Hello,

We make laboratory instruments and sell them through specialist dealers. Molecular biology labs are asking them for a benchtop analyser that separates DNA, RNA and proteins by electrophoresis in a small glass chip and reads their fluorescence. We expect to sell 1,000 a year.

The chip is fixed. Its carrier is 46 x 48 mm with one corner cut by 6 mm. It has 4 x 4 wells at 4.5 mm pitch, 3.3 mm wide at the mouth and ending in 2 mm pits in a 17.5 mm square glass. Each well needs its own electrode at 0 to 1,500 V, and the chip is held at 30 °C. The dyes absorb at 470 and 635 nm and emit at 525 and 680 nm. The analyser must find the channel itself, over ±1 mm sideways at 1 mm/s and ±0.5 mm in height at 0.5 mm/s, in steps of 5 µm or less. A cell chip, up to 4.5 mm longer at the back over a width of 30 mm, runs on 140 mbar of vacuum; we supply its head, so leave it a connection.

The electrodes must come out for washing by hand, without tools. A 3 ml spill must not get inside. Neither high voltage nor light source may be on while the analyser is open or the electrodes are missing.

Benches are crowded and have shelves: at most 180 mm wide, 460 deep and 320 high shut, 450 high open, and 12 kg. Whatever opens must stay where it is left, and take a 100 N pull at its edge. The top must take 100 N from a leaning hand. Rooms reach 35 °C. Power is 100 to 240 V, 60 W, through an IEC 60320 C14 inlet; the computer connects by USB or nine-pole serial.

Dealers repair on site, so every board must be replaceable with hand tools, and a lead plugged in wrongly must do no damage. We have two fitters for assembly and alignment, and no dedicated press tools.

Regards

---

## Sixteen pins into sixteen pits

The tightest fit is between electrode and well. With 0.5 mm platinum wire, a pin has 3.3/2 − 0.25 = 1.40 mm of room at the mouth, but only 2/2 − 0.25 = 0.75 mm in the glass pit. Hinge, chip seat and optics therefore need one common datum. I use a milled plate 10 mm thick, the carrier. Folded sheet would put bend tolerances into that 0.75 mm.

The wells occupy the chip's top, so the optics read from below.

| Choice | Option | Result |
|---|---|---|
| Opening | Full-length cover, hinged 400 mm from the front | At 65° it reaches 266 + 400 sin 65° = 629 mm; the limit is 450 |
| | Plate lifted straight up | Pins enter straight, but it stays above the chip and needs guides beside it |
| | **Short lid, hinged 142 mm from the front** | About 400 mm high at 65°, with the chip open from above |
| Finding the channel | Move the chip | Heater, spill seal and 16 live pins must follow |
| | **Move the optics** | About 1 kg on ball rails, with only low-voltage leads |
| Stage drive | Belt, 20 teeth of 2 mm | 40/200 = 0.2 mm a step |
| | **Direct screw, 0.5 mm lead** | 0.5/200 = 2.5 µm a step |
| Leads across the hinge | Free loop | Sixteen high-voltage leads rub on the lid's edges |
| | **Drum turning with the lid** | Leads wind on without sliding |

The hinge lies 18 mm above the pin tips, so they swing in at an angle. In the rear row, the worst, a tip passes the well's mouth 0.83 mm in front of its centre and ends 0.25 mm behind it. That leaves 1.40 − 0.83 = 0.57 mm for play at the mouth. Four ribs on the pin carrier then slide over the block of wells before the tips reach the glass. They hold the pins within about 0.4 mm of centre each way, or 0.6 mm diagonally, against 0.75 mm in the pit. Two pads landing on the deck set the depth.

## A lid that stays, yet shuts

Lid and cartridge weigh an estimated 0.67 kg, centred 58 mm from the axis: 0.38 N m. A torsion spring of 1.4 mm wire gives 0.20 N m when shut. A slit acetal block, clamped on the 8 mm shaft by 210 N of disc springs, holds the rest with about 0.75 N m, an estimate to be tested. It would also hold the lid just off its pads, so magnets 3.5 mm apart draw it down over the last degree.

A 100 N pull on the open lid gives 100 x 0.142 = 14.2 N m. The arms' tails meet the carrier 12.1 mm behind the axis, with 14.2/0.0121 = 1,170 N, or 590 N each. With its share of the pull, each shaft end carries at most 640 N, 5.6 mm outside its post. That is 3.6 N m, or 71 MPa in the shaft. A pull at one corner puts nearly all of the load on one end, and doubles this to about 140 MPa.

## Taking the electrodes out

The electrodes sit in a cartridge that slides into the lid under two aluminium rails. A lever with two cams pushes it 10 mm forward against about 30 N; at the lip that takes 30 x 10/33 = 9 N. The pin set comes off the cartridge with a 30° twist. The cartridge's 16 spring contacts have 4.5 − 1.5 = 3.0 mm between them, so they are potted in silicone.

The lid and the cartridge each press a switch. In series, these cut the 12 V line to the high-voltage modules and light sources. A spigot in the lid serves the vacuum head, fed by a pump and regulator on the floor.

## Optics under the chip

One upright block, 56 x 92 x 21 mm, holds three dichroics, a mirror and four ports: 470 and 635 nm in, 525 and 680 nm out. It rides on the saddle, which runs on two size 9 rails on the spine. The objective has its own vertical rail.

| Axis | Needed | Available |
|---|---|---|
| Scan, ±1 mm | Preload spring up to 5.0 N, plus friction and cable drag | 7 N end load on the motor's bearings |
| Focus, ±0.5 mm | Spring up to 4.8 N, less 1.4 N for an arm of about 0.14 kg | 7 N |

At half its 0.06 N m, the motor pushes 0.03/(0.00234 x 0.208) = 62 N through the M5 x 0.5 screw, with friction of 0.15. The bearings set the limit, not the torque. The fine screws lock themselves, so there is no brake. An inductive switch gives each axis its home.

## Spills, heat and air

The heater plate is the floor of the chip pocket, sealed to the deck by a foam ring. Its one opening lies on a pedestal 2.5 mm above that floor. The pocket holds (46.3 x 48.3 − 17 x 17) x 2.5 mm³ = 4.9 ml, and still over 4 ml with the chip in place, before liquid reaches it. The switch slots have collars as high as the tray's rim.

The main electronics stand behind the spine: the supply on the floor, the large boards upright on both walls. At half the fan's free flow of 38 m³/h, 60 W warms the air by 60/(1.2 x 1,005 x 0.0053) = 9 K.

## What 1,000 a year allows

| Pieces | Material | Process and what it asks |
|---|---|---|
| Covers, front panel, lid shell, cheeks | PC-ABS V0 | Injection moulding; draft, ribs on 2.5 to 3 mm walls |
| Deck, lid frame, cartridge body, electrode base, bayonet cover | PBT-GF30 V0 | Injection moulding; cross holes in the frame drilled afterwards |
| Pin carrier | PPS-GF40 | Moulded round the platinum wires |
| Chassis sheets | Galvanised steel, 1.5 mm | Laser and brake; no press tools |
| Carrier, spine, saddle, optics block, heater plate, hinge arms | Aluminium 6061-T6 | Milling; flat datum faces |
| Lead screws, nuts | Stainless 303, brass | Turning |
| Release lever | Stainless 304, 1.5 mm | Laser and brake |
| Cable drum | Aluminium 6061-T6 | Sawn tube, drilled |
| Brake block | Acetal | Milling; fitted bore |
| Lid and preload springs | Spring steel | Coiled wire |

Motors, ball rails, lenses, high-voltage modules, supply, fan, pump and regulator are bought.

## Leads, building and repair

The electrode leads are 1.6 mm thick and lie on the 30 mm drum at a radius of 15.8 mm. A clamp keeps any pull off the sockets, and a loop under the carrier pays out the length that the drum takes up. Mains stays at the back.

One fitter can rivet the chassis while the other builds optics, deck and lid on the carrier. The laser and pinholes are aligned on a fixture, live, before the head goes in. The finished unit drops between the walls; boards, front, top plate and covers follow.

For repair, six screws free each side cover. The large boards lift out upwards once the top plate is off. Plugs share a housing only where their leads are wired alike; the two motors, and the two home switches, have different ones all the same.

## Check against the brief

| Target | Verdict |
|---|---|
| 180 x 460 x 320 mm shut | Met: 162 x 416 x 290, with rear switch and screws |
| 450 mm open | Met: about 400 |
| 12 kg | Met: about 10 |
| ±1 and ±0.5 mm, steps of 5 µm | Met in travel and step (2.5 µm); speed to be tested |
| 16 electrodes, 1,500 V | Met by rating; pin entry and insulation to be tested |
| 30 °C; rooms of 35 °C | Missed in warm rooms: there is a heater but no cooler, and inside air may reach 44 °C; to be tested in cool ones. A thermoelectric element must replace the foil heater; its power within the 60 W and a path for its waste heat are to be worked out |
| Dyes, cell chip | Bands and chip length met (the stop behind the chip swings aside); 140 mbar to be tested |
| Electrodes out without tools | Met |
| 3 ml spill | Met in the pocket (over 4 ml); the outer tray has four unsealed screws, to be tested |
| Off when open or without electrodes | Met by two switches when open or without the cartridge; missed if the cartridge goes back without its pin set. The pin set, not the cartridge, must press the second switch, whose new place has to stay dry. The model below shows none of the changes still asked for in this table, and must not be released without them all |
| Lid stays; 100 N pull | To be tested; shaft about 140 MPa at worst |
| 100 N on top | To be tested: at the seam, 34 mm beyond the ribs, a strip 60 x 3 mm sees 3,400/90 = 38 MPa. On the lid, midway between bosses 126 mm apart, one of 60 x 2.5 mm sees 3,150/62.5 = 50 MPa, close to the yield of PC-ABS, so the lid's roof needs ribs across |
| Mains and computer connections, 60 W | Met: the controller's 3 A fuse holds the 12 V load to 12 x 3 = 36 W |
| Two fitters, no press tools | To be worked out: each must finish 500 units a year, and the hours for building and aligning one aren't added up. The 24 clinch nuts and three studs must come pressed into the sheets |
| Boards by hand tools | Missed for the light board: how the laser's power is set on site with a new board is to be worked out. The laser plugs into a socket on that board, and stays aligned in its holder; soldered, it would go with the board, and a new one would need the fixture. The cartridge board is changed with its potted base, and the preamplifier after the optics unit is lifted out. Met for the others, though the left high-voltage board comes out before the controller |
| Wrong plugging harmless | Met: each motor and home switch has a plug that fits only its own header. With like plugs swapped, a motor could drive its stage into the stop with 60 N or more, against bearings rated for 7 N. The two high-voltage output plugs are alike, but their leads are too short to swap: the shortest on the left has about 95 mm beyond its clip, and would need √(48² + 124² + 19²) = 134 mm; on the right still more is lacking. The right high-voltage board's supply lead also fits the left board, so the controller must start no run unless both boards answer, a check that the model doesn't show yet |

Three further weak spots stay open. The lever's 9 N acts 120 mm from the hinge, about 1.1 N m against the brake's 0.75, so the other hand must hold the lid; a stronger brake, with magnets to match, is to be worked out. The scan motor's bearings have only 2 N left for friction and cable drag; if these measure more, the screw needs a thrust bearing of its own. The cooling air is unfiltered, though it enters behind the spine, away from the optics; the floor slots need a filter unless a dust test clears the high-voltage boards.

design.py (build123d, millimetres) builds the pieces and their assembly, and ends with product, the parts list, where each made piece names the folder of its shop programs. Its other words: bodies: what moves as one, the first standing still; joins: how the copies of a body hold; joints: a tree, each at 0 in the pose drawn; stops: copies that meet at the end of a range; couples: gears, screws, belts and cables; followers: pushed along until they touch; springs: their two ends; cables: drawn only; order: each copy with the way it comes from, and how far; show: about six seconds of the product at work; pushed: stays until it is moved on; yearly: how many are made in a year; spec: the ratings, loads, sizes and flows of such a product; drives: what moves each axis; tools: tool points with their payload. Part 1 of 4:

FILE: design.py
"""Benchtop chip electrophoresis instrument: x across, y from the front to the back, z up from the bench."""
import math
from functools import cache

from build123d import *


# ---- Body
WIDTH, DEPTH, HEIGHT = 162, 412, 290
SIDE = WIDTH / 2
SKIN, WALL = 3, 2.5  # walls of the large covers, and of the smaller mouldings
DRAFT, EDGE_R, GAP = 0.6, 2, 0.5
SKIRT_Z, CREASE_Z, LEDGE_Z = 5, 105, 246
FACE_R, FACE_Y, FACE_Z = 880, 879.5, 310  # above its crease the front is part of a sphere
ROOF_R, ROOF_Y = 1750, 190
SEAM_R, SEAM_Y = 867, 36.5  # joint of the front panel and the side covers
ROOF_FRONT = 159.5
SCOOP_R, SCOOP_Y, SCOOP_Z = 80, -74, 244
LAMP_X, LAMP_Z, LAMP_SIZE = 71, 238, (10, 3.5)
COVER_RIBS = [75, 195, 255, 315, 375]
COVER_FLANGE, COVER_SCREW_X = 56, 62
COVER_FLOOR_SCREWS, COVER_REAR_SCREWS = [90, 225, 350], [45, 175, 240]
LIMITER_D, LIMITER_L, LIMITER_BORE, LIMITER_HEAD = 5.5, 3.2, 4, (7.5, 0.8)  # each cover screw clamps a brass sleeve, and no plastic
PANEL_BOSSES = [(x, z) for x in (-55, 55) for z in (40, 185)]
COVER_PEGS, ROOF_RIB_X = [(60, 212), (206, 240)], 34
LAMP_BOSSES, LAMP_BOARD_Y = [(54, 219), (54, 234)], 14.5

# ---- Deck and chip
DECK_SIDE, DECK_FRONT, DECK_REAR, DECK_R = 71.5, 11.5, 128, 10
DECK_Z, RIM_Z, DECK_SLOPE = 243, 247.5, 5
DECK_SCREWS = [(x, y) for x in (-59, 59) for y in (25, 115)]
DECK_DOWELS = [(-16, 64), (59, 64)]  # one in a hole of the deck and one in a slot
SEAT, SEAT_Z = (-11, 54, 25, 112), 247
WELL_X, WELL_Y, WELL_PITCH, WELL_D = 27, 64, 4.5, 3.2
CHIP_X, CHIP_Y, CHIP_SIZE = 21.5, 57.5, (46, 48)
CHIP_KEY, CHIP_PLAY = 6, 0.15  # its cut corner lets the chip into the pocket one way only
CHIP_FOOT, CHIP_Z, WELL_Z = 244.2, 250, 253
POCKET_SEAL, POCKET_SEAL_W, POCKET_SEAL_T, POCKET_GROOVE = (-3, 46, 32, 88), 3, 2, 0.8  # deck, gasket and heater plate make the pocket a tight tray
GLASS, GLASS_Z, GLASS_T = 17.5, 246.5, 2
SELECTOR_AT, SELECTOR_REACH, SELECTOR_TURN = (27, 96), 14.4, 60
INTERLOCK_Y, INTERLOCK_BOSS_Z, INTERLOCK_TIP = 20.5, 249.8, 237.2
LID_PIN = (-17, INTERLOCK_Y)  # a screw with a lock nut, set to its switch's travel
CART_FINGER = (36, INTERLOCK_Y)  # it presses the second switch, so nothing is live without a cartridge
FINGER_D, FINGER_L, FINGER_BOSS, FINGER_GUSSETS = 3, 24, 8.4, (18, 1.6)  # a hardened pin in a ribbed boss
INTERLOCKS, INTERLOCK_SLOT = [LID_PIN, CART_FINGER], (6.6, 4.6)

# ---- Lid: its sizes hold for the lid shut
HINGE_Y, HINGE_Z = 142, 266
LID_OPEN, LID_MOST = 53, 65
LID_Z, LID_TAIL_R = 246.5, 24
CHEEK_R, CHEEK_X = 25, 72
LID_RIBS = [30, 56, 82, 108]
WINDOW_X, WINDOW_Z = 59.4, 274.5
FRAME_SIDE, FRAME_FRONT, FRAME_REAR = 67, 13, 121
FRAME_Z, FRAME_TOP = 253, 256
RAIL_X, RAIL_TOP, RAIL_SCREW_X = 57, 271, 63
SHELL_SCREWS, RAIL_SCREW_Y, RAIL_PEG_Y = [27, 107], 70, 44
SHELL_SPOTS = [(side * RAIL_SCREW_X, y) for side in (-1, 1) for y in SHELL_SCREWS]
LID_PADS, PAD_D, PAD_TIP = [(-61, 38), (61, 38)], 8.4, 4.4  # they land on the deck and set the pins' depth
LID_MAGNET, LID_MAGNET_Z = (6, 10), 245.3  # one in each pad
DECK_MAGNET, DECK_MAGNET_TOP = (12, 6), 241.8  # one under each pad, unlike poles facing
ARM_FRONT, ARM_T, ARM_DISC, ARM_R, ARM_TAIL_R = 85, 4.5, 44.5, 9, 6
ARM_SCREWS, ARM_DOWEL_Y = [90, 100], 114
CHEEK_SCREW = 3.2
SHAFT_D, SHAFT_L = 8, 155
POST_X, POST_T, POST_R, POST_SCREW = 61, 9.8, 12, 7
DRUM, DRUM_D, DRUM_BORE, HUB_D, HUB_T = (-26, 49), 30, 24, 27, 6
DRUM_SCREWS, DRIVE_R = (250, 70), 9  # the angle of each hub's screw; the brake block turns the drum by a third screw
LEAD_D, RIBBON_XS, RIBBON_PITCH = 1.6, [-7, 27], 1.7
CLAMP_ANGLE, CLAMP_SCREWS, CLAMP_GAP, CLAMP_TOP = 120, [-18, 10, 38], 1.4, 18.6
BRAKE_X, BRAKE_T, BRAKE_SCREWS, BRAKE_CLAMP, BRAKE_JAW, PEG_Y = -42, 10, [107, 118], 7, 10, 112.5
COIL_X, COIL_R, COIL_WIRE, COIL_PITCH, COIL_TURNS, COIL_LEGS = -55, 5.4, 1.4, 1.6, 6, (38, 33)
COIL_FREE, COIL_HOLE = 20, 2.8  # degrees of preload with the lid as drawn
BRAKE_END, BRAKE_SLIT, DISCS, DISC_H = 12.5, 3, 4, 0.45
LEVER_X, LEVER_Y, LEVER_Z = -43, 55, 258  # the lever's pivot
LEVER_W, LEVER_L, LEVER_T, LEVER_DROP, CAM_R, EJECT = 26, 33, 1.5, 8.3, 4, 10
LEVER_RING, SELECTOR_RING = 1.55, 1.2  # squeezed friction rings
LEVER_FLANGE, LEVER_RIM = 21, 6.2  # length and height of its turned-up edges
SOCKET_XS, SOCKET_Y, SOCKET_W, SOCKET_L, SOCKET_FLOAT = [-13, 27], 101, 21, 17, 0.5
SOCKET_PITCH, NOSE_Z, NOSE_LEAD = 5.2, (259.5, 268.5), 0.8  # two rows of four poles
RETAINER_SCREW, RETAINER_PEGS = (7, 111), [(7, 118), (46, 110)]
PORT_X, PORT_Y, PORT_Z, PORT_SPIGOT = 46, 100, 264, 5  # the pressure cartridge seals on this spigot

# ---- Cartridge, in the shut lid
CART_FRONT, CART_REAR, CART_STEP_X = 8, 99, -27
CART_STEP_Y = LEVER_Y - CAM_R - 0.1
CART_SIDE, CART_FLANGE, CART_WALL = 56.5, 58.8, 2
CART_Z, CART_FLOOR, CART_TOP = 256.1, 258.6, 271
FASCIA_X, FASCIA_Z, TONGUE_Z, TONGUE_T = 59, (247, 274.2), 264.5, 3
FASCIA_SCREWS, TONGUE_X = [(-17, 16), (17, 16)], 23
FINGER_ROOM = (-31, 32)  # right and rear end of the recess in which a finger hooks over the lever's lip
FLARE, FLARE_L, GUIDE_RIB_Y = 1.5, 5, 66  # the lead-in of frame, rails and flanges
CART_COVER_SCREWS = [(-48, 40), (48, 32), (50, 91)]
DETENT_Y, DETENT_Z, DETENT_X = 79, 264, 56.7
PIN_AT = (WELL_X, WELL_Y + 0.25)  # the pins swing in from the front, so they end behind the middle
PIN_D, PIN_TIP, PIN_TOP = 0.5, 248, 258.2  # 0.5 above a well's floor, and 0.85 deep in its 6 microlitres
WELLS = [((i - 1.5) * WELL_PITCH, (j - 1.5) * WELL_PITCH) for j in range(4) for i in range(4)]
PIN_SET_D, PIN_SET_Z, PIN_SET_T = 28, 255.5, 2.5
PIN_KEYS, PIN_KEY_D = [(-9.4, 0), (9.4, 0)], 2  # two pegs clock the pin set
PILOT, PILOT_RIB, PILOT_Z, PILOT_LEAD = 9.7, (1.8, 8), 251, 1.3  # four ribs centre the pin set on the chip's block of wells
RING_D, RING_Z, RING_FLANGE, LUG_R, LUG_W, LUG_Z = 33, 254, 40, 19.5, 7, CART_FLOOR + 0.02
LUGS, BAYONET_TURN, LUG_RAMP = [30, 150, 270], 30, (2.5, 0.7)
SEAL_BORE, SEAL_CORD, SEAL_SQUEEZE = 22, 2, 0.4
BASE_SCREWS, BASE_PEGS = [(x, y) for x in (-23, 23) for y in (-15, 15)], [(-23, 0), (23, 0)]  # about the pins
CONTACT_FREE, CONTACT_D, POTTING_D, POTTING_Z = 7.3, 1.5, 24, 3
DAM_T, DAM_GRIP = 1, 0.2  # the seal under the potting is this much tighter than the well and the contacts
FILL_D, VENT_D, VENTS = 2, 1.5, [(-4.5, -9.5), (4.5, 9.5)]  # about the pins
BASE_SEAT, CART_BOARD_Z, CART_BOARD_SCREW = 262, 264.5, (7, 91)
PCB = 1.6

# ---- Chassis
SHEET, THIN = 1.5, 1
CHASSIS_X, FRONT_Y, REAR_Y, BASE_Z, TOP_Z = 72, 38, 409, 8, 268
FLANGE, TOP_FRONT, BAFFLE_Y = 18, 178, 170
BASE_RIVETS, BASE_RIVET_Z = [60, 140, 220, 300, 380], 19
REAR_RIVETS, REAR_RIVET_Y = [45, 140, 235], 399
FRONT_SCREWS, FRONT_SCREW_Y = [45, 195], 48
TOP_SCREWS, TOP_SCREW_Z = [215, 355], 259
WIRE_GROMMETS, HARNESS_CLIP = [(-29, 194), (34, 194)], (-26, 108)
SERVICE_WINDOWS = [(110, 245, 34, 132), (265, 388, 34, 132)]  # a hand reaches the harness and the controller's plugs through the right wall
AIR_INLET = (6, 205)  # behind the spine, so that the draught passes the supplies and not the optics
FEET = [(x, y) for x in (-44, 44) for y in (58, 388)]
SUPPLY_AT, SUPPLY_HOLES = (16, 277), [(x, y) for x in (-37, 37) for y in (-31, 31)]
SUPPLY_SCREWS = [(SUPPLY_AT[0] - y, SUPPLY_AT[1] + x) for x, y in SUPPLY_HOLES]
EARTH_AT, BOND_AT, REAR_EARTH_AT = (20, 358), (44, 358), (44, 50)
PUMP_AT, PUMP_SPAN, BUFFER_H = (20, 150), 26, 15
PUMP_MOUNTS = [(PUMP_AT[0], PUMP_AT[1] + s * PUMP_SPAN) for s in (-1, 1)]
REGULATOR_AT, REGULATOR_HOLES = (-47, 157), [(0, -35), (0, 35)]
REGULATOR_SCREWS = [(REGULATOR_AT[0] + x, REGULATOR_AT[1] + y) for x, y in REGULATOR_HOLES]
FAN_Z, FAN_HOLES = 205, [(x, y) for x in (-25, 25) for y in (-25, 25)]
INLET_AT = (30, 85)
BAFFLE_SCREWS = [(-45, 178), (45, 178)]

# ---- Boards, each about its middle
STANDOFF = 20
BOARD_X = CHASSIS_X - STANDOFF
CONTROLLER_AT, CONTROLLER_SIZE = (307, 80), (200, 100)
CONTROLLER_HOLES = [(u, v) for u in (-94, -10, 80) for v in (-44, 44)]
SERIAL_V, USB_V = 18, -20
SERIAL_LUGS, USB_LUGS = [(90.9, SERIAL_V + v) for v in (-12.5, 12.5)], [(92.15, USB_V + v) for v in (-6, 6)]
XH, PH = 2.5, 2  # pitches of the two JST families
CONTROLLER_PLUGS = {  # (poles, pitch), place, turn; only pump and fan share a housing, and they are wired alike
    "scan motor": ((4, XH), (-86, -36), 90), "focus motor": ((6, PH), (-86, -20), 90), "light": ((5, XH), (-86, -3), 90),
    "scan home": ((3, XH), (-86, 13), 90), "heater": ((6, XH), (-86, 31), 90), "preamp": ((4, PH), (-72, -35), 90),
    "lid switches": ((7, XH), (-72, -17), 90), "lamp": ((3, PH), (-72, 0), 90), "pump": ((2, PH), (-72, 9), 90),
    "regulator": ((5, PH), (-72, 21), 90), "focus home": ((7, PH), (-72, 37), 90), "left supplies": ((8, XH), (-30, 42), 0),
    "right supplies": ((9, XH), (12 + XH / 2, 42), 0), "fan": ((2, PH), (66, 42), 0), "power": ((2, XH), (4, -42), 0),
}
FAR_HOUSINGS = {"right supplies": CONTROLLER_PLUGS["left supplies"][0]}  # the two high-voltage boards are alike; the left one's lead is too short to reach the right one
HV_AT, HV_SIZE = (282, 193), (184, 106)
HV_HOLES = [(u, v) for u in (-50, 50) for v in (-48, 48)]
HV_MODULES = [(22 * k - 79.5, -1) for k in range(8)]
HV_OUT, HV_PITCH, HV_IN = (0, 46), 7.62, (0, -46)
LAMP_BOARD, LAMP_PLUG = (50, 76, 205, 241), (68, 213)
PLUG_H = 9.8

# ---- Optics
CARRIER_TOP, PLATE_T = 234, 10
CARRIER_Z = CARRIER_TOP - PLATE_T
CARRIER_FRONT, CARRIER_STEP, CARRIER_REAR = 20, 120, 185
CARRIER_SCREWS = [156, 174]
LEAD_SLOT_Y, LEAD_CLIP_Y, LEAD_CLIP_D, HARNESS_CLIP_D = 158.5, 179, 5, 14
LEAD_LOOP_R, LEAD_LOOP_Z = 12, CARRIER_Z - 38
TUBE_BIGHT_R, TUBE_BIGHT_Z = 30, 112  # the vacuum tube's slack, which the shutting lid winds onto the drum
LEAD_SLOT, LINER_SCREWS, LINER_T = (-21.5, 53.5, LEAD_SLOT_Y - 6, LEAD_SLOT_Y + 6), [(-10, 147), (42, 147)], 2
SWITCH_Z, SWITCH_T = 229, 6.4
SWITCH_XS, SWITCH_Y = [x - 3.6 for x, _ in INTERLOCKS], INTERLOCK_Y + SWITCH_T / 2
SWITCH_SCREWS = [x + side * 4.75 for x in SWITCH_XS for side in (-1, 1)]
HEATER, HEATER_Z, HEATER_TOP = (-7, 50, 28.5, 91.5), 239, 244
HEATER_FOOT, HEATER_RAIL, HEATER_SINK = 236, 8.5, 4
HEATER_SCREWS, HEATER_WAY = [(x, y) for x in (-2, 45) for y in (35, 80)], (8, 116)
SPINE_Y, SPINE_Z = 93, 42
SPINE_MID = SPINE_Y + PLATE_T / 2
SPINE_SCREWS, SPINE_DOWELS, SPINE_SIDE_SCREWS = [-55, -20, 20, 55], [-38, 38], [60, 200]
GUIDE_L, GUIDE_SEAT, GUIDE_H, GUIDE_SCREW, CARRIAGE_W = 55, 1, 10, 20, 20  # miniature rail 9
CARRIAGE_HOLES = [(u, v) for u in (-5, 5) for v in (-7.5, 7.5)]
SCAN_GUIDES, FOCUS_GUIDE = [(-12, 118), (-12, 175)], (-26, 193)
SADDLE, SADDLE_Y, SADDLE_T = (-69, 55, 82, 221), 76, 8
SCAN_RANGE, FOCUS_RANGE, LEAD = 1, 0.5, 0.5
SCAN_STOP, FOCUS_STOP, STOP_HEAD = (-55, 175), (-2, 193), 7
SCAN_HOME_Z, FOCUS_HOME, SENSE_GAP, TARGET_D = 49.5, (10, WELL_Y), 1.5, 10  # each sensor faces a steel disc, and switches in the middle of the travel
BRACKET_X, BRACKET_SCREWS = 40, [(49, SCAN_HOME_Z), (59, SCAN_HOME_Z)]
MOUNT, MOUNT_T, MOUNT_SCREW, MOUNT_SCREW_Z, SPRING_SEAT = 32, 10, 6, 5.5, 8.5
MOTOR_HOLES = [(x, y) for x in (-11.5, 11.5) for y in (-11.5, 11.5)]  # NEMA 11
SCAN_MOTOR = (-36, SPINE_Y - MOUNT / 2, 62)
FOCUS_MOTOR = (-53, SADDLE_Y - MOUNT / 2, 138)
HUB_Z, HUB_SCREW_Z, THREAD_Z, SCREW_END, NUT_Z, NUT_D = 6, 15, 24, 58, 46, 8.5  # from the motor's face
NUT_FLANGE, NUT_SCREWS, NUT_SINK = 5, [(-8.5, 0), (8.5, 0)], 6.5
PRELOAD = {"wire": 1, "outer": 16, "active_coils": 10, "free_length": 48.5, "fitted_length": NUT_Z - NUT_FLANGE - SPRING_SEAT}
CARRY_T, NUT_BLOCK_SCREWS = 18, [(14, 88), (24, 88)]
FOCUS_ARM_Z, FOCUS_ARM_Y = FOCUS_MOTOR[2] + NUT_Z, 53
BARREL_Z, LENS_Z = FOCUS_ARM_Z + CARRY_T, 244.3
BLOCK_X, BLOCK_Y, BLOCK_Z = 28, 55, (90, 182)
BEAM = BLOCK_Y - WELL_Y
STATIONS = {"blue": (-1, 169), "green": (1, 147), "red": (-1, 125), "far red": (1, 103)}  # side and height
FILTER_X, LENS_X, MIRROR = 12, 18.5, (14, 1.1, 12)  # the lenses' foci lie on the block's sides
PINHOLE = (0.2, 15, 0.5)  # it passes 0.09 of the chip: one channel, and one band in it
HOLDER_D, HOLDER_T, HOLDER_SPIGOT, HOLDER_SCREW, LASER_SEAT = 22, 2.5, (10, 4), 8.3, (5.57, 1.25)
LASER_LEADS = {"case": (0, 1), "laser": (1, 0), "monitor": (-1, 0)}  # TO-56, seen from its window
LASER_SOCKET = 5, 3  # its diameter, and its height on the light board
SLIDE, SLIDE_TONGUE, SLIDE_SCREWS = (-9.5, 9.5, -11.5, 27.5), (-22, 8), [(-6.5, 22), (6.5, 22)]  # about a pinhole; the tongue's end and width
SLIDE_T = PINHOLE[2]
FLOAT_HOLE, KEY_HOLE, FIXTURE_HOLE = 2.8, 4, 2.1  # an M2 screw's hole with 0.4 of play, the way to its head through a board, and a hole for a pin of the aligning fixture
SLEEVE_D, SLEEVE_Z = 8, 178.5  # the barrel dips into the block, and keeps dust out of the beam
BLOCK_SCREWS = [(x, z) for x in (-21, 21) for z in (114, 158)]
BLOCK_DOWELS, BLOCK_COVER_SCREWS = [(-21, 136), (21, 136)], [(-13, 114), (13, 158)]
GASKET_T, GASKET_GAP, HEAD_BOARD_Z, PREAMP_FOOT, HEAD_PLUG_Z = 8, 6, (75, 180), 66, 82
SHIELD, SHIELD_X = (22, 32, 4.5), -2.5

# ---- Features that many pieces use
LOW = (Align.CENTER, Align.CENTER, Align.MIN)
CUT, TRIM = Mode.SUBTRACT, Mode.INTERSECT
TAP_DRILL = {2: 1.6, 2.5: 2.05, 3: 2.5, 4: 3.3, 5: 4.2}
PITCH = {2: 0.4, 2.5: 0.45, 3: 0.5, 4: 0.7, 5: 0.8}
LEAD_IN = 0.3


def tan(degrees):
    return math.tan(math.radians(degrees))


def polar(radius, degrees):
    return radius * math.cos(math.radians(degrees)), radius * math.sin(math.radians(degrees))


def block(x0, x1, y0, y1, z0, z1, mode=Mode.ADD):
    with Locations(((x0 + x1) / 2, (y0 + y1) / 2, (z0 + z1) / 2)):
        Box(abs(x1 - x0), abs(y1 - y0), abs(z1 - z0), mode=mode)


def rect(x0, x1, y0, y1, radius=0, mode=Mode.ADD):
    with Locations(((x0 + x1) / 2, (y0 + y1) / 2)):
        if radius:
            RectangleRounded(abs(x1 - x0), abs(y1 - y0), radius, mode=mode)
        else:
            Rectangle(abs(x1 - x0), abs(y1 - y0), mode=mode)


def pad(x0, x1, y0, y1, start, end, draft=DRAFT, radius=0, plane=Plane.XY, mode=Mode.ADD):
    """A drafted rectangle that narrows from start to end."""
    with BuildSketch(plane.offset(start), mode=Mode.PRIVATE) as outline:
        rect(x0, x1, y0, y1, radius)
    extrude(outline.sketch, amount=end - start, taper=draft, mode=mode)


def pegs(spots, d, start, end, draft=0, plane=Plane.XY, mode=Mode.ADD):
    """Round bosses or holes, d across at start, that narrow toward end."""
    tip = d / 2 - abs(end - start) * tan(draft)
    way = plane.z_dir * math.copysign(1, end - start)
    with Locations(*[Plane(plane.from_local_coords((*spot, start)), plane.x_dir, way).location for spot in spots]):
        if draft:
            Cone(d / 2, tip, abs(end - start), align=LOW, mode=mode)
        else:
            Cylinder(d / 2, abs(end - start), align=LOW, mode=mode)


def bores(spots, d, start, end, plane=Plane.XY):
    """Fitted holes with a lead-in at start."""
    pegs(spots, d, start, end, plane=plane, mode=CUT)
    pegs(spots, d + 2 * LEAD_IN, start, start + math.copysign(LEAD_IN, end - start), 45, plane, CUT)


def taps(spots, d, start, end, plane=Plane.XY):
    """Blind tapped holes: the thread runs to end, the drill three pitches further."""
    pegs(spots, d, start, end, plane=plane, mode=CUT)
    pegs(spots, TAP_DRILL[d], start, end + math.copysign(3 * PITCH[d], end - start), plane=plane, mode=CUT)


def lathe(*points, mode=Mode.ADD):
    """Revolves a profile of (radius, z) about z."""
    with BuildSketch(Plane.XZ, mode=Mode.PRIVATE) as profile:
        Polygon(*points, align=None)
    revolve(profile.sketch, Axis.Z, mode=mode)


ALONG_X = Plane.YZ  # spots are (y, z), depths are x
ALONG_Y = Plane((0, 0, 0), (0, 0, 1), (0, 1, 0))  # spots are (z, x), depths are y
FRONT = Plane.XZ  # spots are (x, z), depths are -y


def radial(degrees):
    """Spots are (z, 0), depths are radii."""
    return Plane((0, 0, 0), (0, 0, 1), (*polar(1, degrees), 0))


# ---- Skin
@cache
def face_form(inset):
    """All that lies behind the front's surface."""
    crease = math.sqrt(FACE_R**2 - (FACE_Z - CREASE_Z) ** 2) - inset
    with BuildPart() as form:
        with BuildSketch(Plane.XZ):
            with Locations((0, FACE_Z)):
                Circle(FACE_R - inset)
            rect(0, crease, 0, FACE_Z)
            rect(600, FACE_R + 1, 0, HEIGHT + 10, mode=TRIM)
        revolve(axis=Axis.Z, revolution_arc=20)
    return form.part.moved(Location((0, FACE_Y, 0), (0, 0, -100)))


def seam_profile(gap):
    """Side view of all that lies behind the seam."""
    with BuildSketch(mode=Mode.PRIVATE) as profile:
        with Locations((FACE_Y, FACE_Z)):
            Circle(SEAM_R - gap)
        rect(SEAM_Y + gap, DEPTH, 0, HEIGHT)
        rect(0, DEPTH + 5, 0, HEIGHT + 5, mode=TRIM)
    return profile.sketch


def deck_outline(gap):
    with BuildSketch(mode=Mode.PRIVATE) as outline:
        rect(-DECK_SIDE - gap, DECK_SIDE + gap, DECK_FRONT - gap, DECK_REAR + 20, DECK_R + gap)
    return outline.sketch


@cache
def cover_form(inset):
    """The right half of the body, drafted toward its side."""
    lean = (CHASSIS_X - 2 * SHEET) * tan(DRAFT)
    with BuildPart() as form:
        pad(-10, DEPTH + lean - inset, SKIRT_Z - lean + inset, HEIGHT + 10, 0, SIDE - inset, plane=ALONG_X)
        for x in (-1, SIDE + 5):
            with BuildSketch(ALONG_X.offset(x)):
                with Locations((ROOF_Y, HEIGHT - ROOF_R)):
                    Circle(ROOF_R - inset - x * tan(1))
                rect(-20, DEPTH + 20, -10, HEIGHT + 10, mode=TRIM)
        loft(mode=TRIM)
        if not inset:
            fillet(form.edges().group_by(Axis.X)[-1], EDGE_R)
    return form.part


@cache
def cover_moulding():
    with BuildPart() as roof_ribs:  # they bear on the top plate
        for y in [y for y in COVER_RIBS if y > TOP_FRONT]:
            pad(y - 0.9, y + 0.9, TOP_Z, HEIGHT + 5, SIDE - SKIN + 0.2, ROOF_RIB_X, 0.5, plane=ALONG_X)
        add(cover_form(1), mode=TRIM)
    with BuildPart() as ledge:  # beside the deck
        pad(0, HINGE_Y, LEDGE_Z - WALL, LEDGE_Z + 2, SIDE - 1, 50, 1, plane=ALONG_X)
        block(40, SIDE, -1, HINGE_Y + 1, LEDGE_Z, LEDGE_Z + 3, CUT)
        with BuildSketch(Plane.XY.offset(LEDGE_Z - WALL)):
            add(deck_outline(0.3))
        extrude(amount=WALL, mode=CUT)
    with BuildPart() as cover:
        add(cover_form(0))
        add(cover_form(SKIN), mode=CUT)
        add(roof_ribs.part)
        pegs(COVER_PEGS, 5.6, SIDE - SKIN + 0.2, CHASSIS_X - 3, 0.5, ALONG_X)  # they stick in the wall's grommets
        pegs(COVER_PEGS, 2.4, CHASSIS_X - 3, SIDE - SKIN, 0.5, ALONG_X, CUT)
        for y in COVER_RIBS:  # they bear on the chassis wall
            top = LEDGE_Z - 25 if y < HINGE_Y else 265
            pad(y - 0.9, y + 0.9, 30, top, SIDE - SKIN + 0.2, CHASSIS_X + SHEET + 0.1, plane=ALONG_X)
        block(-1, GAP / 2, -20, DEPTH + 5, 0, HEIGHT + 5, CUT)
        pad(-20, ROOF_FRONT + 0.8, LEDGE_Z - 0.8, HEIGHT + 20, 0, SIDE + 1, plane=ALONG_X, mode=CUT)  # room of the lid
        add(ledge.part)
        pegs([(HINGE_Y, HINGE_Z)], 2 * CHEEK_R + 1.6, SIDE - 12, SIDE + 1, 1, ALONG_X, CUT)
        with BuildSketch(ALONG_X.offset(SIDE - SKIN - 0.5)):  # room of the open lid's side
            rim = polar(CHEEK_R + 0.6, 90 - LID_MOST)
            Polygon((HINGE_Y, HINGE_Z), (HINGE_Y + rim[0], HINGE_Z + rim[1]), (ROOF_FRONT - 0.4, HEIGHT), (HINGE_Y, HEIGHT), align=None)
        extrude(amount=SKIN + 1, mode=CUT)
        with BuildSketch(ALONG_X):
            add(seam_profile(GAP))
        extrude(amount=SIDE + 1, mode=TRIM)
        pad(-20, DEPTH + 20, -20, 260, 0, COVER_FLANGE, 1, plane=ALONG_X, mode=CUT)  # open floor and back
    return cover.part


@cache
def make_right_cover():
    with BuildPart() as cover:  # the holes are closed all round, so it comes off only when its screws are out
        add(cover_moulding())
        pegs([(COVER_SCREW_X, y) for y in COVER_FLOOR_SCREWS], LIMITER_D, 0, BASE_Z + 1, mode=CUT)
        pegs([(z, COVER_SCREW_X) for z in COVER_REAR_SCREWS], LIMITER_D, DEPTH + 1, REAR_Y - 1, plane=ALONG_Y, mode=CUT)
    return cover.part


def make_left_cover():
    with BuildPart() as cover:
        add(mirror(make_right_cover(), Plane.YZ, mode=Mode.PRIVATE))
    return cover.part


@cache
def panel_form(inset):
    """The front panel as a solid, drafted toward the front."""
    with BuildPart() as form:
        pad(inset - SIDE - 0.2, SIDE + 0.2 - inset, SKIRT_Z + inset, LEDGE_Z + 0.3 - inset, -FRONT_Y, 5, plane=FRONT)
        add(face_form(inset), mode=TRIM)
        if not inset:
            curved = [f for f in form.faces() if f.geom_type != GeomType.PLANE]
            fillet([e for f in curved for e in f.edges() if abs(e.center().Z - CREASE_Z) > 1], 1.5)
        with Locations(Location((0, SCOOP_Y, SCOOP_Z), (0, 0, -90))):
            Sphere(SCOOP_R + inset, mode=CUT)
    return form.part


def make_front_panel():
    with BuildPart() as bosses:
        pegs(PANEL_BOSSES, 6.6, 0, -FRONT_Y, DRAFT, FRONT)
        pegs(LAMP_BOSSES, 5, 0, -LAMP_BOARD_Y, DRAFT, FRONT)
        pegs(PANEL_BOSSES, 2.45, -FRONT_Y, 0, 0.5, FRONT, CUT)
        pegs(LAMP_BOSSES, 1.8, -LAMP_BOARD_Y, 0, 0.5, FRONT, CUT)
        add(face_form(1), mode=TRIM)
    with BuildPart() as panel:
        add(panel_form(0))
        add(panel_form(SKIN), mode=CUT)
        with BuildSketch(ALONG_X):
            add(seam_profile(0))
        extrude(amount=SIDE + 1, both=True, mode=CUT)
        with BuildSketch(Plane.XY.offset(LEDGE_Z - 3.5)):
            add(deck_outline(0.3))
        extrude(amount=5, mode=CUT)
        add(bosses.part)
        with BuildSketch(FRONT.offset(-10)):
            with Locations((LAMP_X, LAMP_Z)):
                SlotOverall(*LAMP_SIZE)
        extrude(amount=8, taper=DRAFT, mode=CUT)
    return panel.part


@cache
def lid_form(inset):
    """The lid as a solid, drafted upward, and round about the hinge."""
    with BuildPart() as form:
        with BuildSketch(ALONG_X):
            rect(-10, HINGE_Y, LID_Z - inset, HEIGHT + 5)
            Polygon((HINGE_Y, LID_Z - inset), (HINGE_Y + 25 - inset, LID_Z - inset), (HINGE_Y + LID_TAIL_R - inset, HINGE_Z), (HINGE_Y, HINGE_Z), align=None)
            with Locations((HINGE_Y, HINGE_Z)):
                Circle(LID_TAIL_R - inset)
            rect(-10, DEPTH, LID_Z - 10, LID_Z - inset, mode=CUT)
        extrude(amount=SIDE + 1, both=True)
        pad(inset - SIDE, SIDE - inset, -20, 200, LID_Z - inset, HEIGHT + 5, mode=TRIM)
        with Locations(Location((0, ROOF_Y, HEIGHT - ROOF_R), (0, 90, 0))):
            Sphere(ROOF_R - inset, mode=TRIM)
        pegs([(0, FACE_Y)], 2 * (FACE_R - (4.2 if inset else 0.3)), LID_Z - inset, HEIGHT + 5, DRAFT, mode=TRIM)
        if not inset:
            roof = form.faces().filter_by(GeomType.SPHERE)[0]
            fillet([e for e in roof.edges() if e.center().Y < HINGE_Y - 20], 1.5)
    return form.part


def cheek_rooms(reach=12):
    """What the cheeks take out of the lid's sides."""
    with BuildPart() as rooms:
        for side in (-1, 1):
            pegs([(HINGE_Y, HINGE_Z)], 2 * (CHEEK_R + 0.25 + reach * tan(DRAFT)), side * (CHEEK_X - 0.8 + reach), side * (CHEEK_X - 0.8), DRAFT, ALONG_X)
    return rooms.part


def make_lid_shell():
    with BuildPart() as inside:
        for y in LID_RIBS:
            reach = FRAME_SIDE + (0.4 if y < ARM_FRONT else ARM_T + 0.8)
            for side in (-1, 1):
                pad(side * reach, side * SIDE, y - 0.9, y + 0.9, HEIGHT, RIM_Z + 2, 0.5)
        pegs(SHELL_SPOTS, 6.4, HEIGHT, RAIL_TOP, DRAFT)
        pegs(SHELL_SPOTS, 2.45, RAIL_TOP, HEIGHT, 0.5, mode=CUT)
        add(lid_form(1), mode=TRIM)
    with BuildPart() as shell:
        add(lid_form(0))
        add(face_form(0), mode=TRIM)
        add(lid_form(WALL), mode=CUT)
        add(inside.part)
        pad(-WINDOW_X - 0.3, WINDOW_X + 0.3, -5, 12, LID_Z - 1, WINDOW_Z, mode=CUT)
        pad(-SIDE - 5, SIDE + 5, HINGE_Y - 14, HINGE_Y + 40, LID_Z - 1, HINGE_Z + 12, 1, mode=CUT)
        add(cheek_rooms(), mode=CUT)
    return shell.part


@cache
def cheek_form():
    with BuildPart() as form:
        pegs([(0, 0)], 2 * CHEEK_R, 0, SIDE - CHEEK_X, 1)
        fillet(form.edges().group_by(Axis.Z)[-1], 1)
    return form.part


def cheek_moulding():
    with BuildPart() as cheek:
        add(cheek_form())
        pegs([(0, 0)], ARM_DISC + 0.65, 0, SIDE - CHEEK_X - WALL, 1, mode=CUT)
    return cheek.part


def make_hinge_cheek():
    """Open toward -z; its screw enters along -x."""
    with BuildPart() as cheek:
        add(cheek_moulding())
        pegs([(0, CHEEK_SCREW)], 2.2, CHEEK_R, CHEEK_R - 4, plane=ALONG_X, mode=CUT)
        pegs([(0, CHEEK_SCREW)], 4.9, CHEEK_R, CHEEK_R - 1.4, 45, ALONG_X, CUT)
    return cheek.part


@cache
def deck_form(drop):
    """All that lies under the deck's top face, or under its underside."""
    grow = drop * 0.4
    with BuildPart() as form:
        pad(-DECK_SIDE, DECK_SIDE, DECK_FRONT, DECK_REAR, CARRIER_TOP, RIM_Z - drop, 0, DECK_R)
        with BuildSketch(Plane.XY.offset(RIM_Z - drop)):
            rect(WALL - DECK_SIDE - grow, DECK_SIDE - WALL + grow, DECK_FRONT + WALL - grow, DECK_REAR - WALL + grow, DECK_R - WALL + grow)
        extrude(amount=DECK_Z - RIM_Z, taper=math.degrees(math.atan(DECK_SLOPE / (RIM_Z - DECK_Z))), mode=CUT)
        x0, x1, y0, y1 = SEAT
        pad(x0 + drop, x1 - drop, y0 + drop, y1 - drop, DECK_Z - drop, SEAT_Z - drop, 3, 4 - drop)
        if not drop:
            for x, _ in INTERLOCKS:  # collars as high as the rim keep spills from the switches
                pad(x - 4.5, x + 4.5, DECK_FRONT + 1, y0 + 2, DECK_Z, RIM_Z, 3, 2)
    return form.part


def chip_outline(grow):
    x, y = CHIP_SIZE[0] / 2, CHIP_SIZE[1] / 2
    with BuildSketch(mode=Mode.PRIVATE) as outline:
        Polygon((-x, -y), (x, -y), (x, y - CHIP_KEY), (x - CHIP_KEY, y), (-x, y), align=None)
        fillet(outline.vertices(), 1.5)
        if grow:
            offset(amount=grow)
    return outline.sketch


def dowel_outline(d):
    with BuildSketch(mode=Mode.PRIVATE) as outline:
        with Locations(DECK_DOWELS[0]):
            Circle(d / 2)
        with Locations(DECK_DOWELS[1]):
            SlotOverall(d + 1, d)
    return outline.sketch


def turned(spot, degrees, about=(0, 0)):
    x, y, _ = Vector(*spot).rotate(Axis.Z, degrees)
    return about[0] + x, about[1] + y


def pocket_seal_outline(grow):
    x0, x1, y0, y1 = POCKET_SEAL
    with BuildSketch(mode=Mode.PRIVATE) as outline:
        for out, mode in ((POCKET_SEAL_W + grow, Mode.ADD), (-grow, CUT)):
            rect(x0 - out, x1 + out, y0 - out, y1 + out, 2 + out, mode)
    return outline.sketch


def make_pocket_gasket():
    """Closed-cell foam, drawn free; deck and heater plate squeeze it by a third"""
    with BuildPart() as gasket:
        extrude(pocket_seal_outline(0), amount=POCKET_SEAL_T)
    return gasket.part


def make_deck():
    magnet_foot = DECK_MAGNET_TOP - DECK_MAGNET[1] - 0.3
    with BuildPart() as cups:  # of the magnets
        pegs(LID_PADS, DECK_MAGNET[0] + 3.4, RIM_Z, magnet_foot, 1)
        add(deck_form(1), mode=TRIM)
    with BuildPart() as deck:
        add(deck_form(0))
        add(deck_form(WALL), mode=CUT)
        add(cups.part)
        pegs(LID_PADS, DECK_MAGNET[0] + 0.25, magnet_foot, DECK_MAGNET_TOP, 0.5, mode=CUT)
        with BuildSketch(Plane.XY.offset(SEAT_Z - WALL)):  # groove of the pocket's gasket
            add(pocket_seal_outline(0.2))
        extrude(amount=POCKET_GROOVE, mode=CUT)
        pegs(DECK_SCREWS, 7.4, DECK_Z - 1, CARRIER_TOP, 1)
        pegs(DECK_SCREWS, 3.6, CARRIER_TOP, DECK_Z, 0.5, mode=CUT)
        with BuildSketch(Plane.XY.offset(DECK_Z - 1)):
            add(dowel_outline(7.4))
        extrude(amount=CARRIER_TOP + 0.5 - (DECK_Z - 1), taper=1)
        with BuildSketch(Plane.XY.offset(CARRIER_TOP + 0.5)):
            add(dowel_outline(4.15))
        extrude(amount=5.5, taper=0.5, mode=CUT)
        with BuildSketch(Plane.XY.offset(SEAT_Z)):
            with Locations((CHIP_X, CHIP_Y)):
                add(chip_outline(CHIP_PLAY))
            rect(CHIP_X - 16, CHIP_X + 16, CHIP_Y, CHIP_Y + CHIP_SIZE[1] / 2 + 5, 1)  # room for the longer cell chip
        extrude(amount=-WALL, mode=CUT)
        with BuildSketch(Plane.XY.offset(RIM_Z)):  # too narrow for a finger; pin and finger swing in from the front
            with Locations(*[(x, y - 1) for x, y in INTERLOCKS]):
                SlotOverall(*INTERLOCK_SLOT, rotation=90)
        extrude(amount=DECK_Z - WALL - RIM_Z, taper=-DRAFT, mode=CUT)
        pegs([SELECTOR_AT], 5.3, SEAT_Z, SEAT_Z - 3, mode=CUT)
        pegs([turned((4.25, 8), 0, SELECTOR_AT), turned((-4.25, 8), SELECTOR_TURN, SELECTOR_AT)], 2.5, SEAT_Z, SEAT_Z + 2, 1)
    return deck.part


def make_light_pipe():
    with BuildPart() as pipe:
        with BuildSketch():
            SlotOverall(LAMP_SIZE[0] - 0.2, LAMP_SIZE[1] - 0.2)
        extrude(amount=3.4, taper=DRAFT)
        pad(-5.8, 5.8, -2.5, 2.5, 0, -1.5, radius=1)
    return pipe.part


def make_chip_selector():
    """Its nose is the rear stop of an electrophoresis chip, and swings aside for a cell chip."""
    with BuildPart() as selector:
        with BuildSketch():
            rect(-3, 3, -SELECTOR_REACH, 11, 2.9)
            Circle(5)
        extrude(amount=2.2, taper=1)
        pad(-1, 1, 2, 10, 2.2, 3.8, 3, 0.9)
        pegs([(0, 0)], 5.4, 2.2, 3.8, 3)
        pegs([(0, 0)], 5, 0, -WALL - SELECTOR_RING, 0.5)
        pegs([(0, 0)], 1.8, -WALL - SELECTOR_RING, 2.6, 0.5, mode=CUT)
    return selector.part


# ---- Chassis: each sheet lies with its outside on z = 0, and bends to a radius of its thickness
def flange(side, half, height, start, end, t, plane=FRONT):
    """A flange that rises at side * half, from start to end along the plane's normal."""
    with BuildSketch(plane.offset(start), mode=Mode.PRIVATE) as profile:
        rect(side * (half - 8 * t), side * half, 0, height + 8 * t, 2 * t)
        rect(side * (half - 8 * t), side * (half - t), t, height + 8 * t, t, CUT)
        rect(side * (half - 2 * t), side * half, 0, height, mode=TRIM)
    extrude(profile.sketch, amount=end - start)


def both_sides(spots):
    return [(side * x, y) for side in (-1, 1) for x, y in spots]


def clip_screw(spot, d):
    """The foot of each clip points to the left of its cable."""
    return spot[0] - d / 2 - 8, spot[1]


CLINCH_HOLE, RIVET_HOLE = 4.2, 3.3
FLOOR_NUTS = both_sides([(COVER_SCREW_X, y) for y in COVER_FLOOR_SCREWS])
REAR_NUTS = both_sides([(COVER_SCREW_X, z) for z in COVER_REAR_SCREWS])
CHASSIS_REAR = REAR_Y - 2 * SHEET


def make_base():
    web = CHASSIS_X - 2 * SHEET
    with BuildPart() as base:
        with BuildSketch():
            rect(-web, web, FRONT_Y, CHASSIS_REAR)
            with Locations(AIR_INLET), GridLocations(8, 1, 11, 1):
                SlotOverall(36, 4, rotation=90, mode=CUT)
        extrude(amount=SHEET)
        for side in (-1, 1):
            flange(side, CHASSIS_X, FLANGE, -CHASSIS_REAR, -FRONT_Y, SHEET)
        pegs(FLOOR_NUTS + FEET, CLINCH_HOLE, 0, SHEET, mode=CUT)
        pegs(SUPPLY_SCREWS + REGULATOR_SCREWS, 3.4, 0, SHEET, mode=CUT)
        pegs(PUMP_MOUNTS + [clip_screw(HARNESS_CLIP, HARNESS_CLIP_D)], 4.5, 0, SHEET, mode=CUT)
        pegs([EARTH_AT, BOND_AT], 4, 0, SHEET, mode=CUT)
        pegs([(y, BASE_RIVET_Z - BASE_Z) for y in BASE_RIVETS], RIVET_HOLE, -CHASSIS_X, CHASSIS_X, plane=ALONG_X, mode=CUT)
    return base.part


WALL_RIVETS = [(y, BASE_RIVET_Z) for y in BASE_RIVETS] + [(REAR_RIVET_Y, z) for z in REAR_RIVETS]
FRONT_SPOTS = [(FRONT_SCREW_Y, z) for z in FRONT_SCREWS]
TOP_SPOTS = [(y, TOP_SCREW_Z) for y in TOP_SCREWS]
FRAME_SPOTS = [(y, CARRIER_Z + PLATE_T / 2) for y in CARRIER_SCREWS] + [(SPINE_MID, z) for z in SPINE_SIDE_SCREWS]
HV_SPOTS = [(HV_AT[0] + u, HV_AT[1] + v) for u, v in HV_HOLES]
CONTROLLER_SPOTS = [(CONTROLLER_AT[0] + u, CONTROLLER_AT[1] + v) for u, v in CONTROLLER_HOLES]


def wall(standoffs, windows=()):
    """In (y, z) of the product. The carrier rests on its front step."""
    step, shoulder = CARRIER_STEP + 4, CARRIER_TOP + 3
    with BuildPart() as plate:
        with BuildSketch() as outline:
            Polygon((FRONT_Y, BASE_Z + 2), (CHASSIS_REAR, BASE_Z + 2), (CHASSIS_REAR, TOP_Z), (TOP_FRONT, TOP_Z), (TOP_FRONT, shoulder), (step, shoulder), (step, CARRIER_Z), (FRONT_Y, CARRIER_Z), align=None)
            fillet(outline.vertices(), 2)
            for window in windows:
                rect(*window, 10, CUT)
        extrude(amount=SHEET)
        for spots, d in ((WALL_RIVETS, RIVET_HOLE), (FRONT_SPOTS + TOP_SPOTS + standoffs, 3.4), (FRAME_SPOTS, 4.5), (COVER_PEGS, 8)):
            pegs(spots, d, 0, SHEET, mode=CUT)
    return plate.part


def make_left_wall():
    return wall(HV_SPOTS + CONTROLLER_SPOTS)


def make_right_wall():
    return wall(HV_SPOTS, SERVICE_WINDOWS)


def make_rear_panel():
    web, board = CHASSIS_X - 2 * SHEET, PCB - BOARD_X
    with BuildPart() as panel:
        with BuildSketch():
            rect(-web, web, BASE_Z + 0.5, TOP_Z, 2)
            with Locations((0, FAN_Z)):
                for radius in (12, 19, 26):  # fan grille
                    for k in range(4):
                        web_angle = math.degrees(4 / radius)
                        SlotArc(Edge.make_circle(radius, start_angle=90 * k + web_angle, end_angle=90 * k + 90 - web_angle), 4.5, mode=CUT)
            with Locations(INLET_AT):
                RectangleRounded(27.5, 47.5, 1, mode=CUT)  # IEC 60320 C14 with switch and fuses
            with Locations((board + 6.3, CONTROLLER_AT[1] + SERIAL_V)):
                RectangleRounded(11.5, 32, 1, mode=CUT)  # DE-9
            with Locations((board + 5.5, CONTROLLER_AT[1] + USB_V)):
                RectangleRounded(12, 13, 1, mode=CUT)  # USB-B
        extrude(amount=SHEET)
        for side in (-1, 1):
            flange(side, CHASSIS_X, FLANGE, -250, -28, SHEET)
        pegs(REAR_NUTS, CLINCH_HOLE, 0, SHEET, mode=CUT)
        pegs([REAR_EARTH_AT], 4, 0, SHEET, mode=CUT)
        pegs([(x, FAN_Z + z) for x, z in FAN_HOLES], 4.5, 0, SHEET, mode=CUT)
        pegs([(z, REAR_Y - REAR_RIVET_Y) for z in REAR_RIVETS], RIVET_HOLE, -CHASSIS_X, CHASSIS_X, plane=ALONG_X, mode=CUT)
    return panel.part


def make_front_plate():
    """Its +x lies toward the product's left."""
    web = CHASSIS_X - 2 * SHEET
    with BuildPart() as plate:
        with BuildSketch():
            rect(-web, web, BASE_Z + 4, 208, 2)
        extrude(amount=SHEET)
        for side in (-1, 1):
            flange(side, CHASSIS_X, FLANGE - 1, -204, -28, SHEET)
        pegs(PANEL_BOSSES, 3.4, 0, SHEET, mode=CUT)
        pegs([(-x, z) for x, z in WIRE_GROMMETS], 16, 0, SHEET, mode=CUT)
        pegs([(z, FRONT_SCREW_Y - FRONT_Y) for z in FRONT_SCREWS], CLINCH_HOLE, -CHASSIS_X, CHASSIS_X, plane=ALONG_X, mode=CUT)
    return plate.part


def make_top_plate():
    web = CHASSIS_X - 2 * SHEET
    with BuildPart() as plate:
        block(-web, web, TOP_FRONT, CHASSIS_REAR, 0, SHEET)
        for side in (-1, 1):
            flange(side, CHASSIS_X, 16, -CHASSIS_REAR, -TOP_FRONT, SHEET)
        pegs([(y, TOP_Z - TOP_SCREW_Z) for y in TOP_SCREWS], CLINCH_HOLE, -CHASSIS_X, CHASSIS_X, plane=ALONG_X, mode=CUT)
    return plate.part


def make_light_baffle():
    """Closes the electronics behind the hinge."""
    with BuildPart() as baffle:
        block(-65, 65, 2 * THIN, 14, 0, THIN)
        flange(-1, 0, 49, -65, 65, THIN, ALONG_X)
        pegs([(x, y - BAFFLE_Y) for x, y in BAFFLE_SCREWS], 3.4, 0, THIN, mode=CUT)
    return baffle.part


# ---- Optics: plates have their upper or front face on z = 0
DOWEL_PRESS, DOWEL_SLIP = 3.98, 4.02
SCAN_RAIL_SCREWS = [(x + s * GUIDE_SCREW, z) for x, z in SCAN_GUIDES for s in (-1, 1)]
SCAN_CARRIAGE_SCREWS = [(x + u, z + v) for x, z in SCAN_GUIDES for u, v in CARRIAGE_HOLES]
FOCUS_RAIL_SCREWS = [(FOCUS_GUIDE[0], FOCUS_GUIDE[1] + s * GUIDE_SCREW) for s in (-1, 1)]
FOCUS_CARRIAGE_SCREWS = [(FOCUS_GUIDE[0] + v, FOCUS_GUIDE[1] + u) for u, v in CARRIAGE_HOLES]
SCAN_MOUNT_SCREWS = [(SCAN_MOTOR[0] + MOUNT_SCREW_Z, SCAN_MOTOR[2] + s * MOUNT_SCREW) for s in (-1, 1)]
FOCUS_MOUNT_SCREWS = [(FOCUS_MOTOR[0] + s * MOUNT_SCREW, FOCUS_MOTOR[2] + MOUNT_SCREW_Z) for s in (-1, 1)]
POST_SCREWS = both_sides([(POST_X, HINGE_Y + s * POST_SCREW) for s in (-1, 1)])
LEAD_CLIPS = [(x, LEAD_CLIP_Y) for x in RIBBON_XS]
COIL_FOOT = (COIL_X, HINGE_Y + COIL_R)


def on_saddle(spots):
    return [(WELL_X + x, z) for x, z in spots]


def counterbores(spots, d, head, sink, depth, start=0, plane=Plane.XY):
    pegs(spots, d, start, start - depth, plane=plane, mode=CUT)
    pegs(spots, head, start, start - sink, plane=plane, mode=CUT)

def make_carrier_plate():
    """The one datum of hinge, chip seat and optics."""
    inner, outer, left, right = CHASSIS_X - 0.1, CHASSIS_X + 2, SWITCH_XS[0] - 13, SWITCH_XS[1] + 13
    with BuildPart() as plate:
        with BuildSketch() as outline:
            rect(-outer, outer, CARRIER_FRONT, CARRIER_STEP - 6)
            rect(-inner, inner, CARRIER_FRONT, CARRIER_REAR)
            Polygon((left, SWITCH_Y), (left - 8, SWITCH_Y - 8), (right + 8, SWITCH_Y - 8), (right, SWITCH_Y), align=None, mode=CUT)
            fillet([v for v in outline.vertices() if abs(v.Y - (CARRIER_STEP - 6)) > 0.1], 3.5)
            for side in (-1, 1):
                with Locations((side * (inner + 6), CARRIER_STEP - 6)):
                    Circle(6, mode=CUT)
            rect(*LEAD_SLOT, 5, CUT)
        extrude(amount=-PLATE_T)
        pegs([(WELL_X, WELL_Y)], 18, 0, -PLATE_T, mode=CUT)
        bores([HEATER_WAY], 12, 0, -PLATE_T)
        pegs([clip_screw(spot, LEAD_CLIP_D) for spot in LEAD_CLIPS], 4, 0, -PLATE_T, mode=CUT)
        pegs(DECK_SCREWS + BAFFLE_SCREWS + LINER_SCREWS, 3, 0, -PLATE_T, mode=CUT)
        pegs(HEATER_SCREWS, 3.4, 0, -PLATE_T, mode=CUT)
        pegs(HEATER_SCREWS, 6, -PLATE_T, HEATER_SINK - PLATE_T, mode=CUT)
        bores(DECK_DOWELS, DOWEL_PRESS, 0, -PLATE_T)
        counterbores([(x, SPINE_MID) for x in SPINE_SCREWS], 4.5, 8, 4.5, PLATE_T)
        bores([(x, SPINE_MID) for x in SPINE_DOWELS] + both_sides([(POST_X, HINGE_Y)]), DOWEL_SLIP, 0, -PLATE_T)
        pegs(POST_SCREWS, 4.5, 0, -PLATE_T, mode=CUT)
        pegs([(COIL_FOOT[0], COIL_FOOT[1] - (COIL_HOLE - COIL_WIRE) / 2)], COIL_HOLE, 0, -PLATE_T, mode=CUT)
        for side in (-1, 1):
            taps([(y, -PLATE_T / 2) for y in CARRIER_SCREWS], 4, side * inner, side * (inner - 8), ALONG_X)
        taps([(SWITCH_Z - CARRIER_TOP, x) for x in SWITCH_SCREWS], 2, SWITCH_Y, SWITCH_Y + 5, ALONG_Y)
    return plate.part


def make_lead_liner():
    """The electrode leads and the tube hang free in it, and can touch only its rounded mouths."""
    (x0, x1, y0, y1), foot = LEAD_SLOT, -PLATE_T - 2
    with BuildPart() as liner:
        pad(x0 - 1.5, x1 + 1.5, LINER_SCREWS[0][1] - 4, y1 + 2, 0, LINER_T, radius=5)
        pad(x0 + 0.1, x1 - 0.1, y0 + 0.1, y1 - 0.1, 0, foot, 0.5, 4.9)
        pad(x0 + 1.7, x1 - 1.7, y0 + 1.7, y1 - 1.7, foot, LINER_T, 0.5, 3.3, mode=CUT)
        fillet(liner.faces().sort_by(Axis.Z)[-1].inner_wires()[0].edges(), 1.9)
        fillet(liner.faces().sort_by(Axis.Z)[0].inner_wires()[0].edges(), 1)
        pegs(LINER_SCREWS, 3.4, 0, LINER_T, mode=CUT)
    return liner.part


def guide_seat(spot, turn):
    with BuildSketch(mode=Mode.PRIVATE) as seat:
        with Locations(spot):
            RectangleRounded(GUIDE_L + 8, 9.06, 3.5, rotation=turn)
    extrude(seat.sketch, amount=-GUIDE_SEAT, mode=CUT)


def make_spine():
    half = CHASSIS_X - 0.1
    with BuildPart() as spine:
        with BuildSketch():
            rect(-half, half, SPINE_Z, CARRIER_Z, 3)
        extrude(amount=-PLATE_T)
        for spot in SCAN_GUIDES:
            guide_seat(spot, 0)
        pegs(SCAN_RAIL_SCREWS + BRACKET_SCREWS, 3, 0, -PLATE_T, mode=CUT)
        pegs(SCAN_MOUNT_SCREWS, 3.4, 0, -PLATE_T, mode=CUT)
        bores([SCAN_STOP], DOWEL_PRESS, 0, -PLATE_T)
        taps([(-PLATE_T / 2, x) for x in SPINE_SCREWS], 4, CARRIER_Z, CARRIER_Z - 12, ALONG_Y)
        bores([(-PLATE_T / 2, x) for x in SPINE_DOWELS], DOWEL_PRESS, CARRIER_Z, CARRIER_Z - 9, ALONG_Y)
        for side in (-1, 1):
            taps([(z, -PLATE_T / 2) for z in SPINE_SIDE_SCREWS], 4, side * half, side * (half - 8), ALONG_X)
    return spine.part


def make_saddle():
    with BuildPart() as saddle:
        with BuildSketch():
            rect(*SADDLE, 4)
        extrude(amount=-SADDLE_T)
        guide_seat((FOCUS_GUIDE[0], FOCUS_GUIDE[1] - 2), 90)
        guide_seat((FOCUS_GUIDE[0], FOCUS_GUIDE[1] + 20), 90)
        counterbores(SCAN_CARRIAGE_SCREWS, 3.4, 6, 4.5, SADDLE_T)
        counterbores(NUT_BLOCK_SCREWS, 3.4, 6, 3.5, SADDLE_T)
        pegs(FOCUS_RAIL_SCREWS + on_saddle(BLOCK_SCREWS), 3, 0, -SADDLE_T, mode=CUT)
        pegs(FOCUS_MOUNT_SCREWS, 3.4, 0, -SADDLE_T, mode=CUT)
        pegs([FOCUS_STOP], 4, 0, -SADDLE_T, mode=CUT)
        bores(on_saddle(BLOCK_DOWELS), DOWEL_PRESS, 0, -SADDLE_T)
        pegs([SCAN_STOP], 4 + 2 * SCAN_RANGE + 0.4, 0, -SADDLE_T, mode=CUT)
    return saddle.part


def make_sensor_bracket():
    """It lies on the spine's face, and holds the scan sensor between two nuts."""
    low, high, reach = SCAN_HOME_Z - 6.5, SCAN_HOME_Z + 6.5, SPINE_Y - SCAN_MOTOR[1]
    with BuildPart() as bracket:
        block(BRACKET_X + 2 * SHEET, BRACKET_SCREWS[1][0] + 5, low, high, 0, SHEET)
        flange(-1, -BRACKET_X, reach + 6.5, -high, -low, SHEET)
        pegs(BRACKET_SCREWS, 3.4, 0, SHEET, mode=CUT)
        pegs([(SCAN_HOME_Z, reach)], 5.3, BRACKET_X, BRACKET_X + SHEET, plane=ALONG_X, mode=CUT)
    return bracket.part


def make_home_target():
    with BuildPart() as target:
        Cylinder(TARGET_D / 2, THIN, align=LOW)
    return target.part


def make_motor_mount():
    with BuildPart() as mount:
        with BuildSketch():
            RectangleRounded(MOUNT, MOUNT, 2)
        extrude(amount=MOUNT_T)
        pegs([(0, 0)], 13.5, 0, MOUNT_T, mode=CUT)
        bores([(0, 0)], 22.1, 0, 2.3)  # NEMA 11 pilot
        pegs([(0, 0)], PRELOAD["outer"] + 1, MOUNT_T, SPRING_SEAT, mode=CUT)
        counterbores(MOTOR_HOLES, 2.9, 5, 4, MOUNT_T, MOUNT_T)
        taps([(MOUNT_SCREW_Z, s * MOUNT_SCREW) for s in (-1, 1)], 3, MOUNT / 2, MOUNT / 2 - 7, ALONG_Y)
    return mount.part


SCREW_D, SCREW_HUB, SCREW_BORE, SCREW_FLOOR = 5, 12, 5.02, 21


def make_lead_screw():
    """M5 x 0.5, with a hub for the motor's shaft."""
    r, hub, bore = SCREW_D / 2, SCREW_HUB / 2, SCREW_BORE / 2
    with BuildPart() as screw:
        lathe((bore + LEAD_IN, HUB_Z), (hub - 0.3, HUB_Z), (hub, HUB_Z + 0.3), (hub, THREAD_Z - 0.3), (hub - 0.3, THREAD_Z), (r, THREAD_Z), (r, SCREW_END - 0.4), (r - 0.4, SCREW_END),
              (0, SCREW_END), (0, SCREW_FLOOR), (bore, SCREW_FLOOR), (bore, HUB_Z + LEAD_IN))
        pegs([(0, HUB_SCREW_Z)], 3, hub, 0, plane=ALONG_X, mode=CUT)
    return screw.part


NUT_ENDS, NUT_SHANK, NUT_RIM, NUT_SPIGOT = (-NUT_FLANGE - 1.5, 8), NUT_D - 1, 24, 13.4


def make_lead_nut():
    """It floats 0.4 each way, finds its place on the screw, and is then screwed tight. The preload spring bears on its flange."""
    (low, high), r = NUT_ENDS, NUT_SHANK / 2
    with BuildPart() as nut:
        lathe((SCREW_D / 2, low), (NUT_SPIGOT / 2, low), (NUT_SPIGOT / 2, -NUT_FLANGE), (NUT_RIM / 2, -NUT_FLANGE), (NUT_RIM / 2, 0), (r, 0), (r, high - 0.5), (r - 0.3, high), (SCREW_D / 2, high))
        pegs(NUT_SCREWS, 3, 0, -NUT_FLANGE, mode=CUT)
    return nut.part


def nut_seat(x, y):
    bores([(x, y)], NUT_D, 0, CARRY_T)
    counterbores([(x + u, y + v) for u, v in NUT_SCREWS], 3.8, 6.5, NUT_SINK, CARRY_T, CARRY_T)


def make_preload_spring():
    with BuildPart() as spring:
        Cylinder(PRELOAD["outer"] / 2, PRELOAD["fitted_length"], align=LOW)
        Cylinder(PRELOAD["outer"] / 2 - PRELOAD["wire"], PRELOAD["fitted_length"], align=LOW, mode=CUT)
    return spring.part


def make_nut_block():
    """About the scan screw, in (y, z) of the product; its tab lies behind the saddle."""
    face, back, step = SADDLE_Y + SADDLE_T - SCAN_MOTOR[1], SPINE_Y - 1 - SCAN_MOTOR[1], SADDLE[2] - SCAN_MOTOR[2] - 3.5
    home = SCAN_HOME_Z - SCAN_MOTOR[2]
    with BuildPart() as carrier:
        with BuildSketch() as outline:
            Polygon((-14, home - 7.5), (back, home - 7.5), (back, 34), (face, 34), (face, step), (-14, step), align=None)
            fillet(outline.vertices(), 3.2)
        extrude(amount=CARRY_T)
        nut_seat(0, 0)
        pegs([(0, home)], TARGET_D + 0.2, CARRY_T, CARRY_T - THIN, mode=CUT)
        pegs([(z - SCAN_MOTOR[2], x - SCAN_MOTOR[0] - NUT_Z) for x, z in NUT_BLOCK_SCREWS], 3, face, back, plane=ALONG_X, mode=CUT)
    return carrier.part


FOCUS_FACE, FOCUS_ARM_X, FOCUS_ARM_REAR = SADDLE_Y + GUIDE_SEAT - GUIDE_H, (FOCUS_MOTOR[0] - 14, WELL_X + 10), SADDLE_Y - 2
FOCUS_SEAT = (FOCUS_GUIDE[0] - CARRIAGE_W / 2 - 0.4, FOCUS_GUIDE[0] + CARRIAGE_W / 2)  # its right wall is the reference shoulder
PUSH_L, PUSH_Y = 6, (FOCUS_FACE + FOCUS_ARM_REAR) / 2
FOCUS_EAR = FOCUS_SEAT[0] - PUSH_L
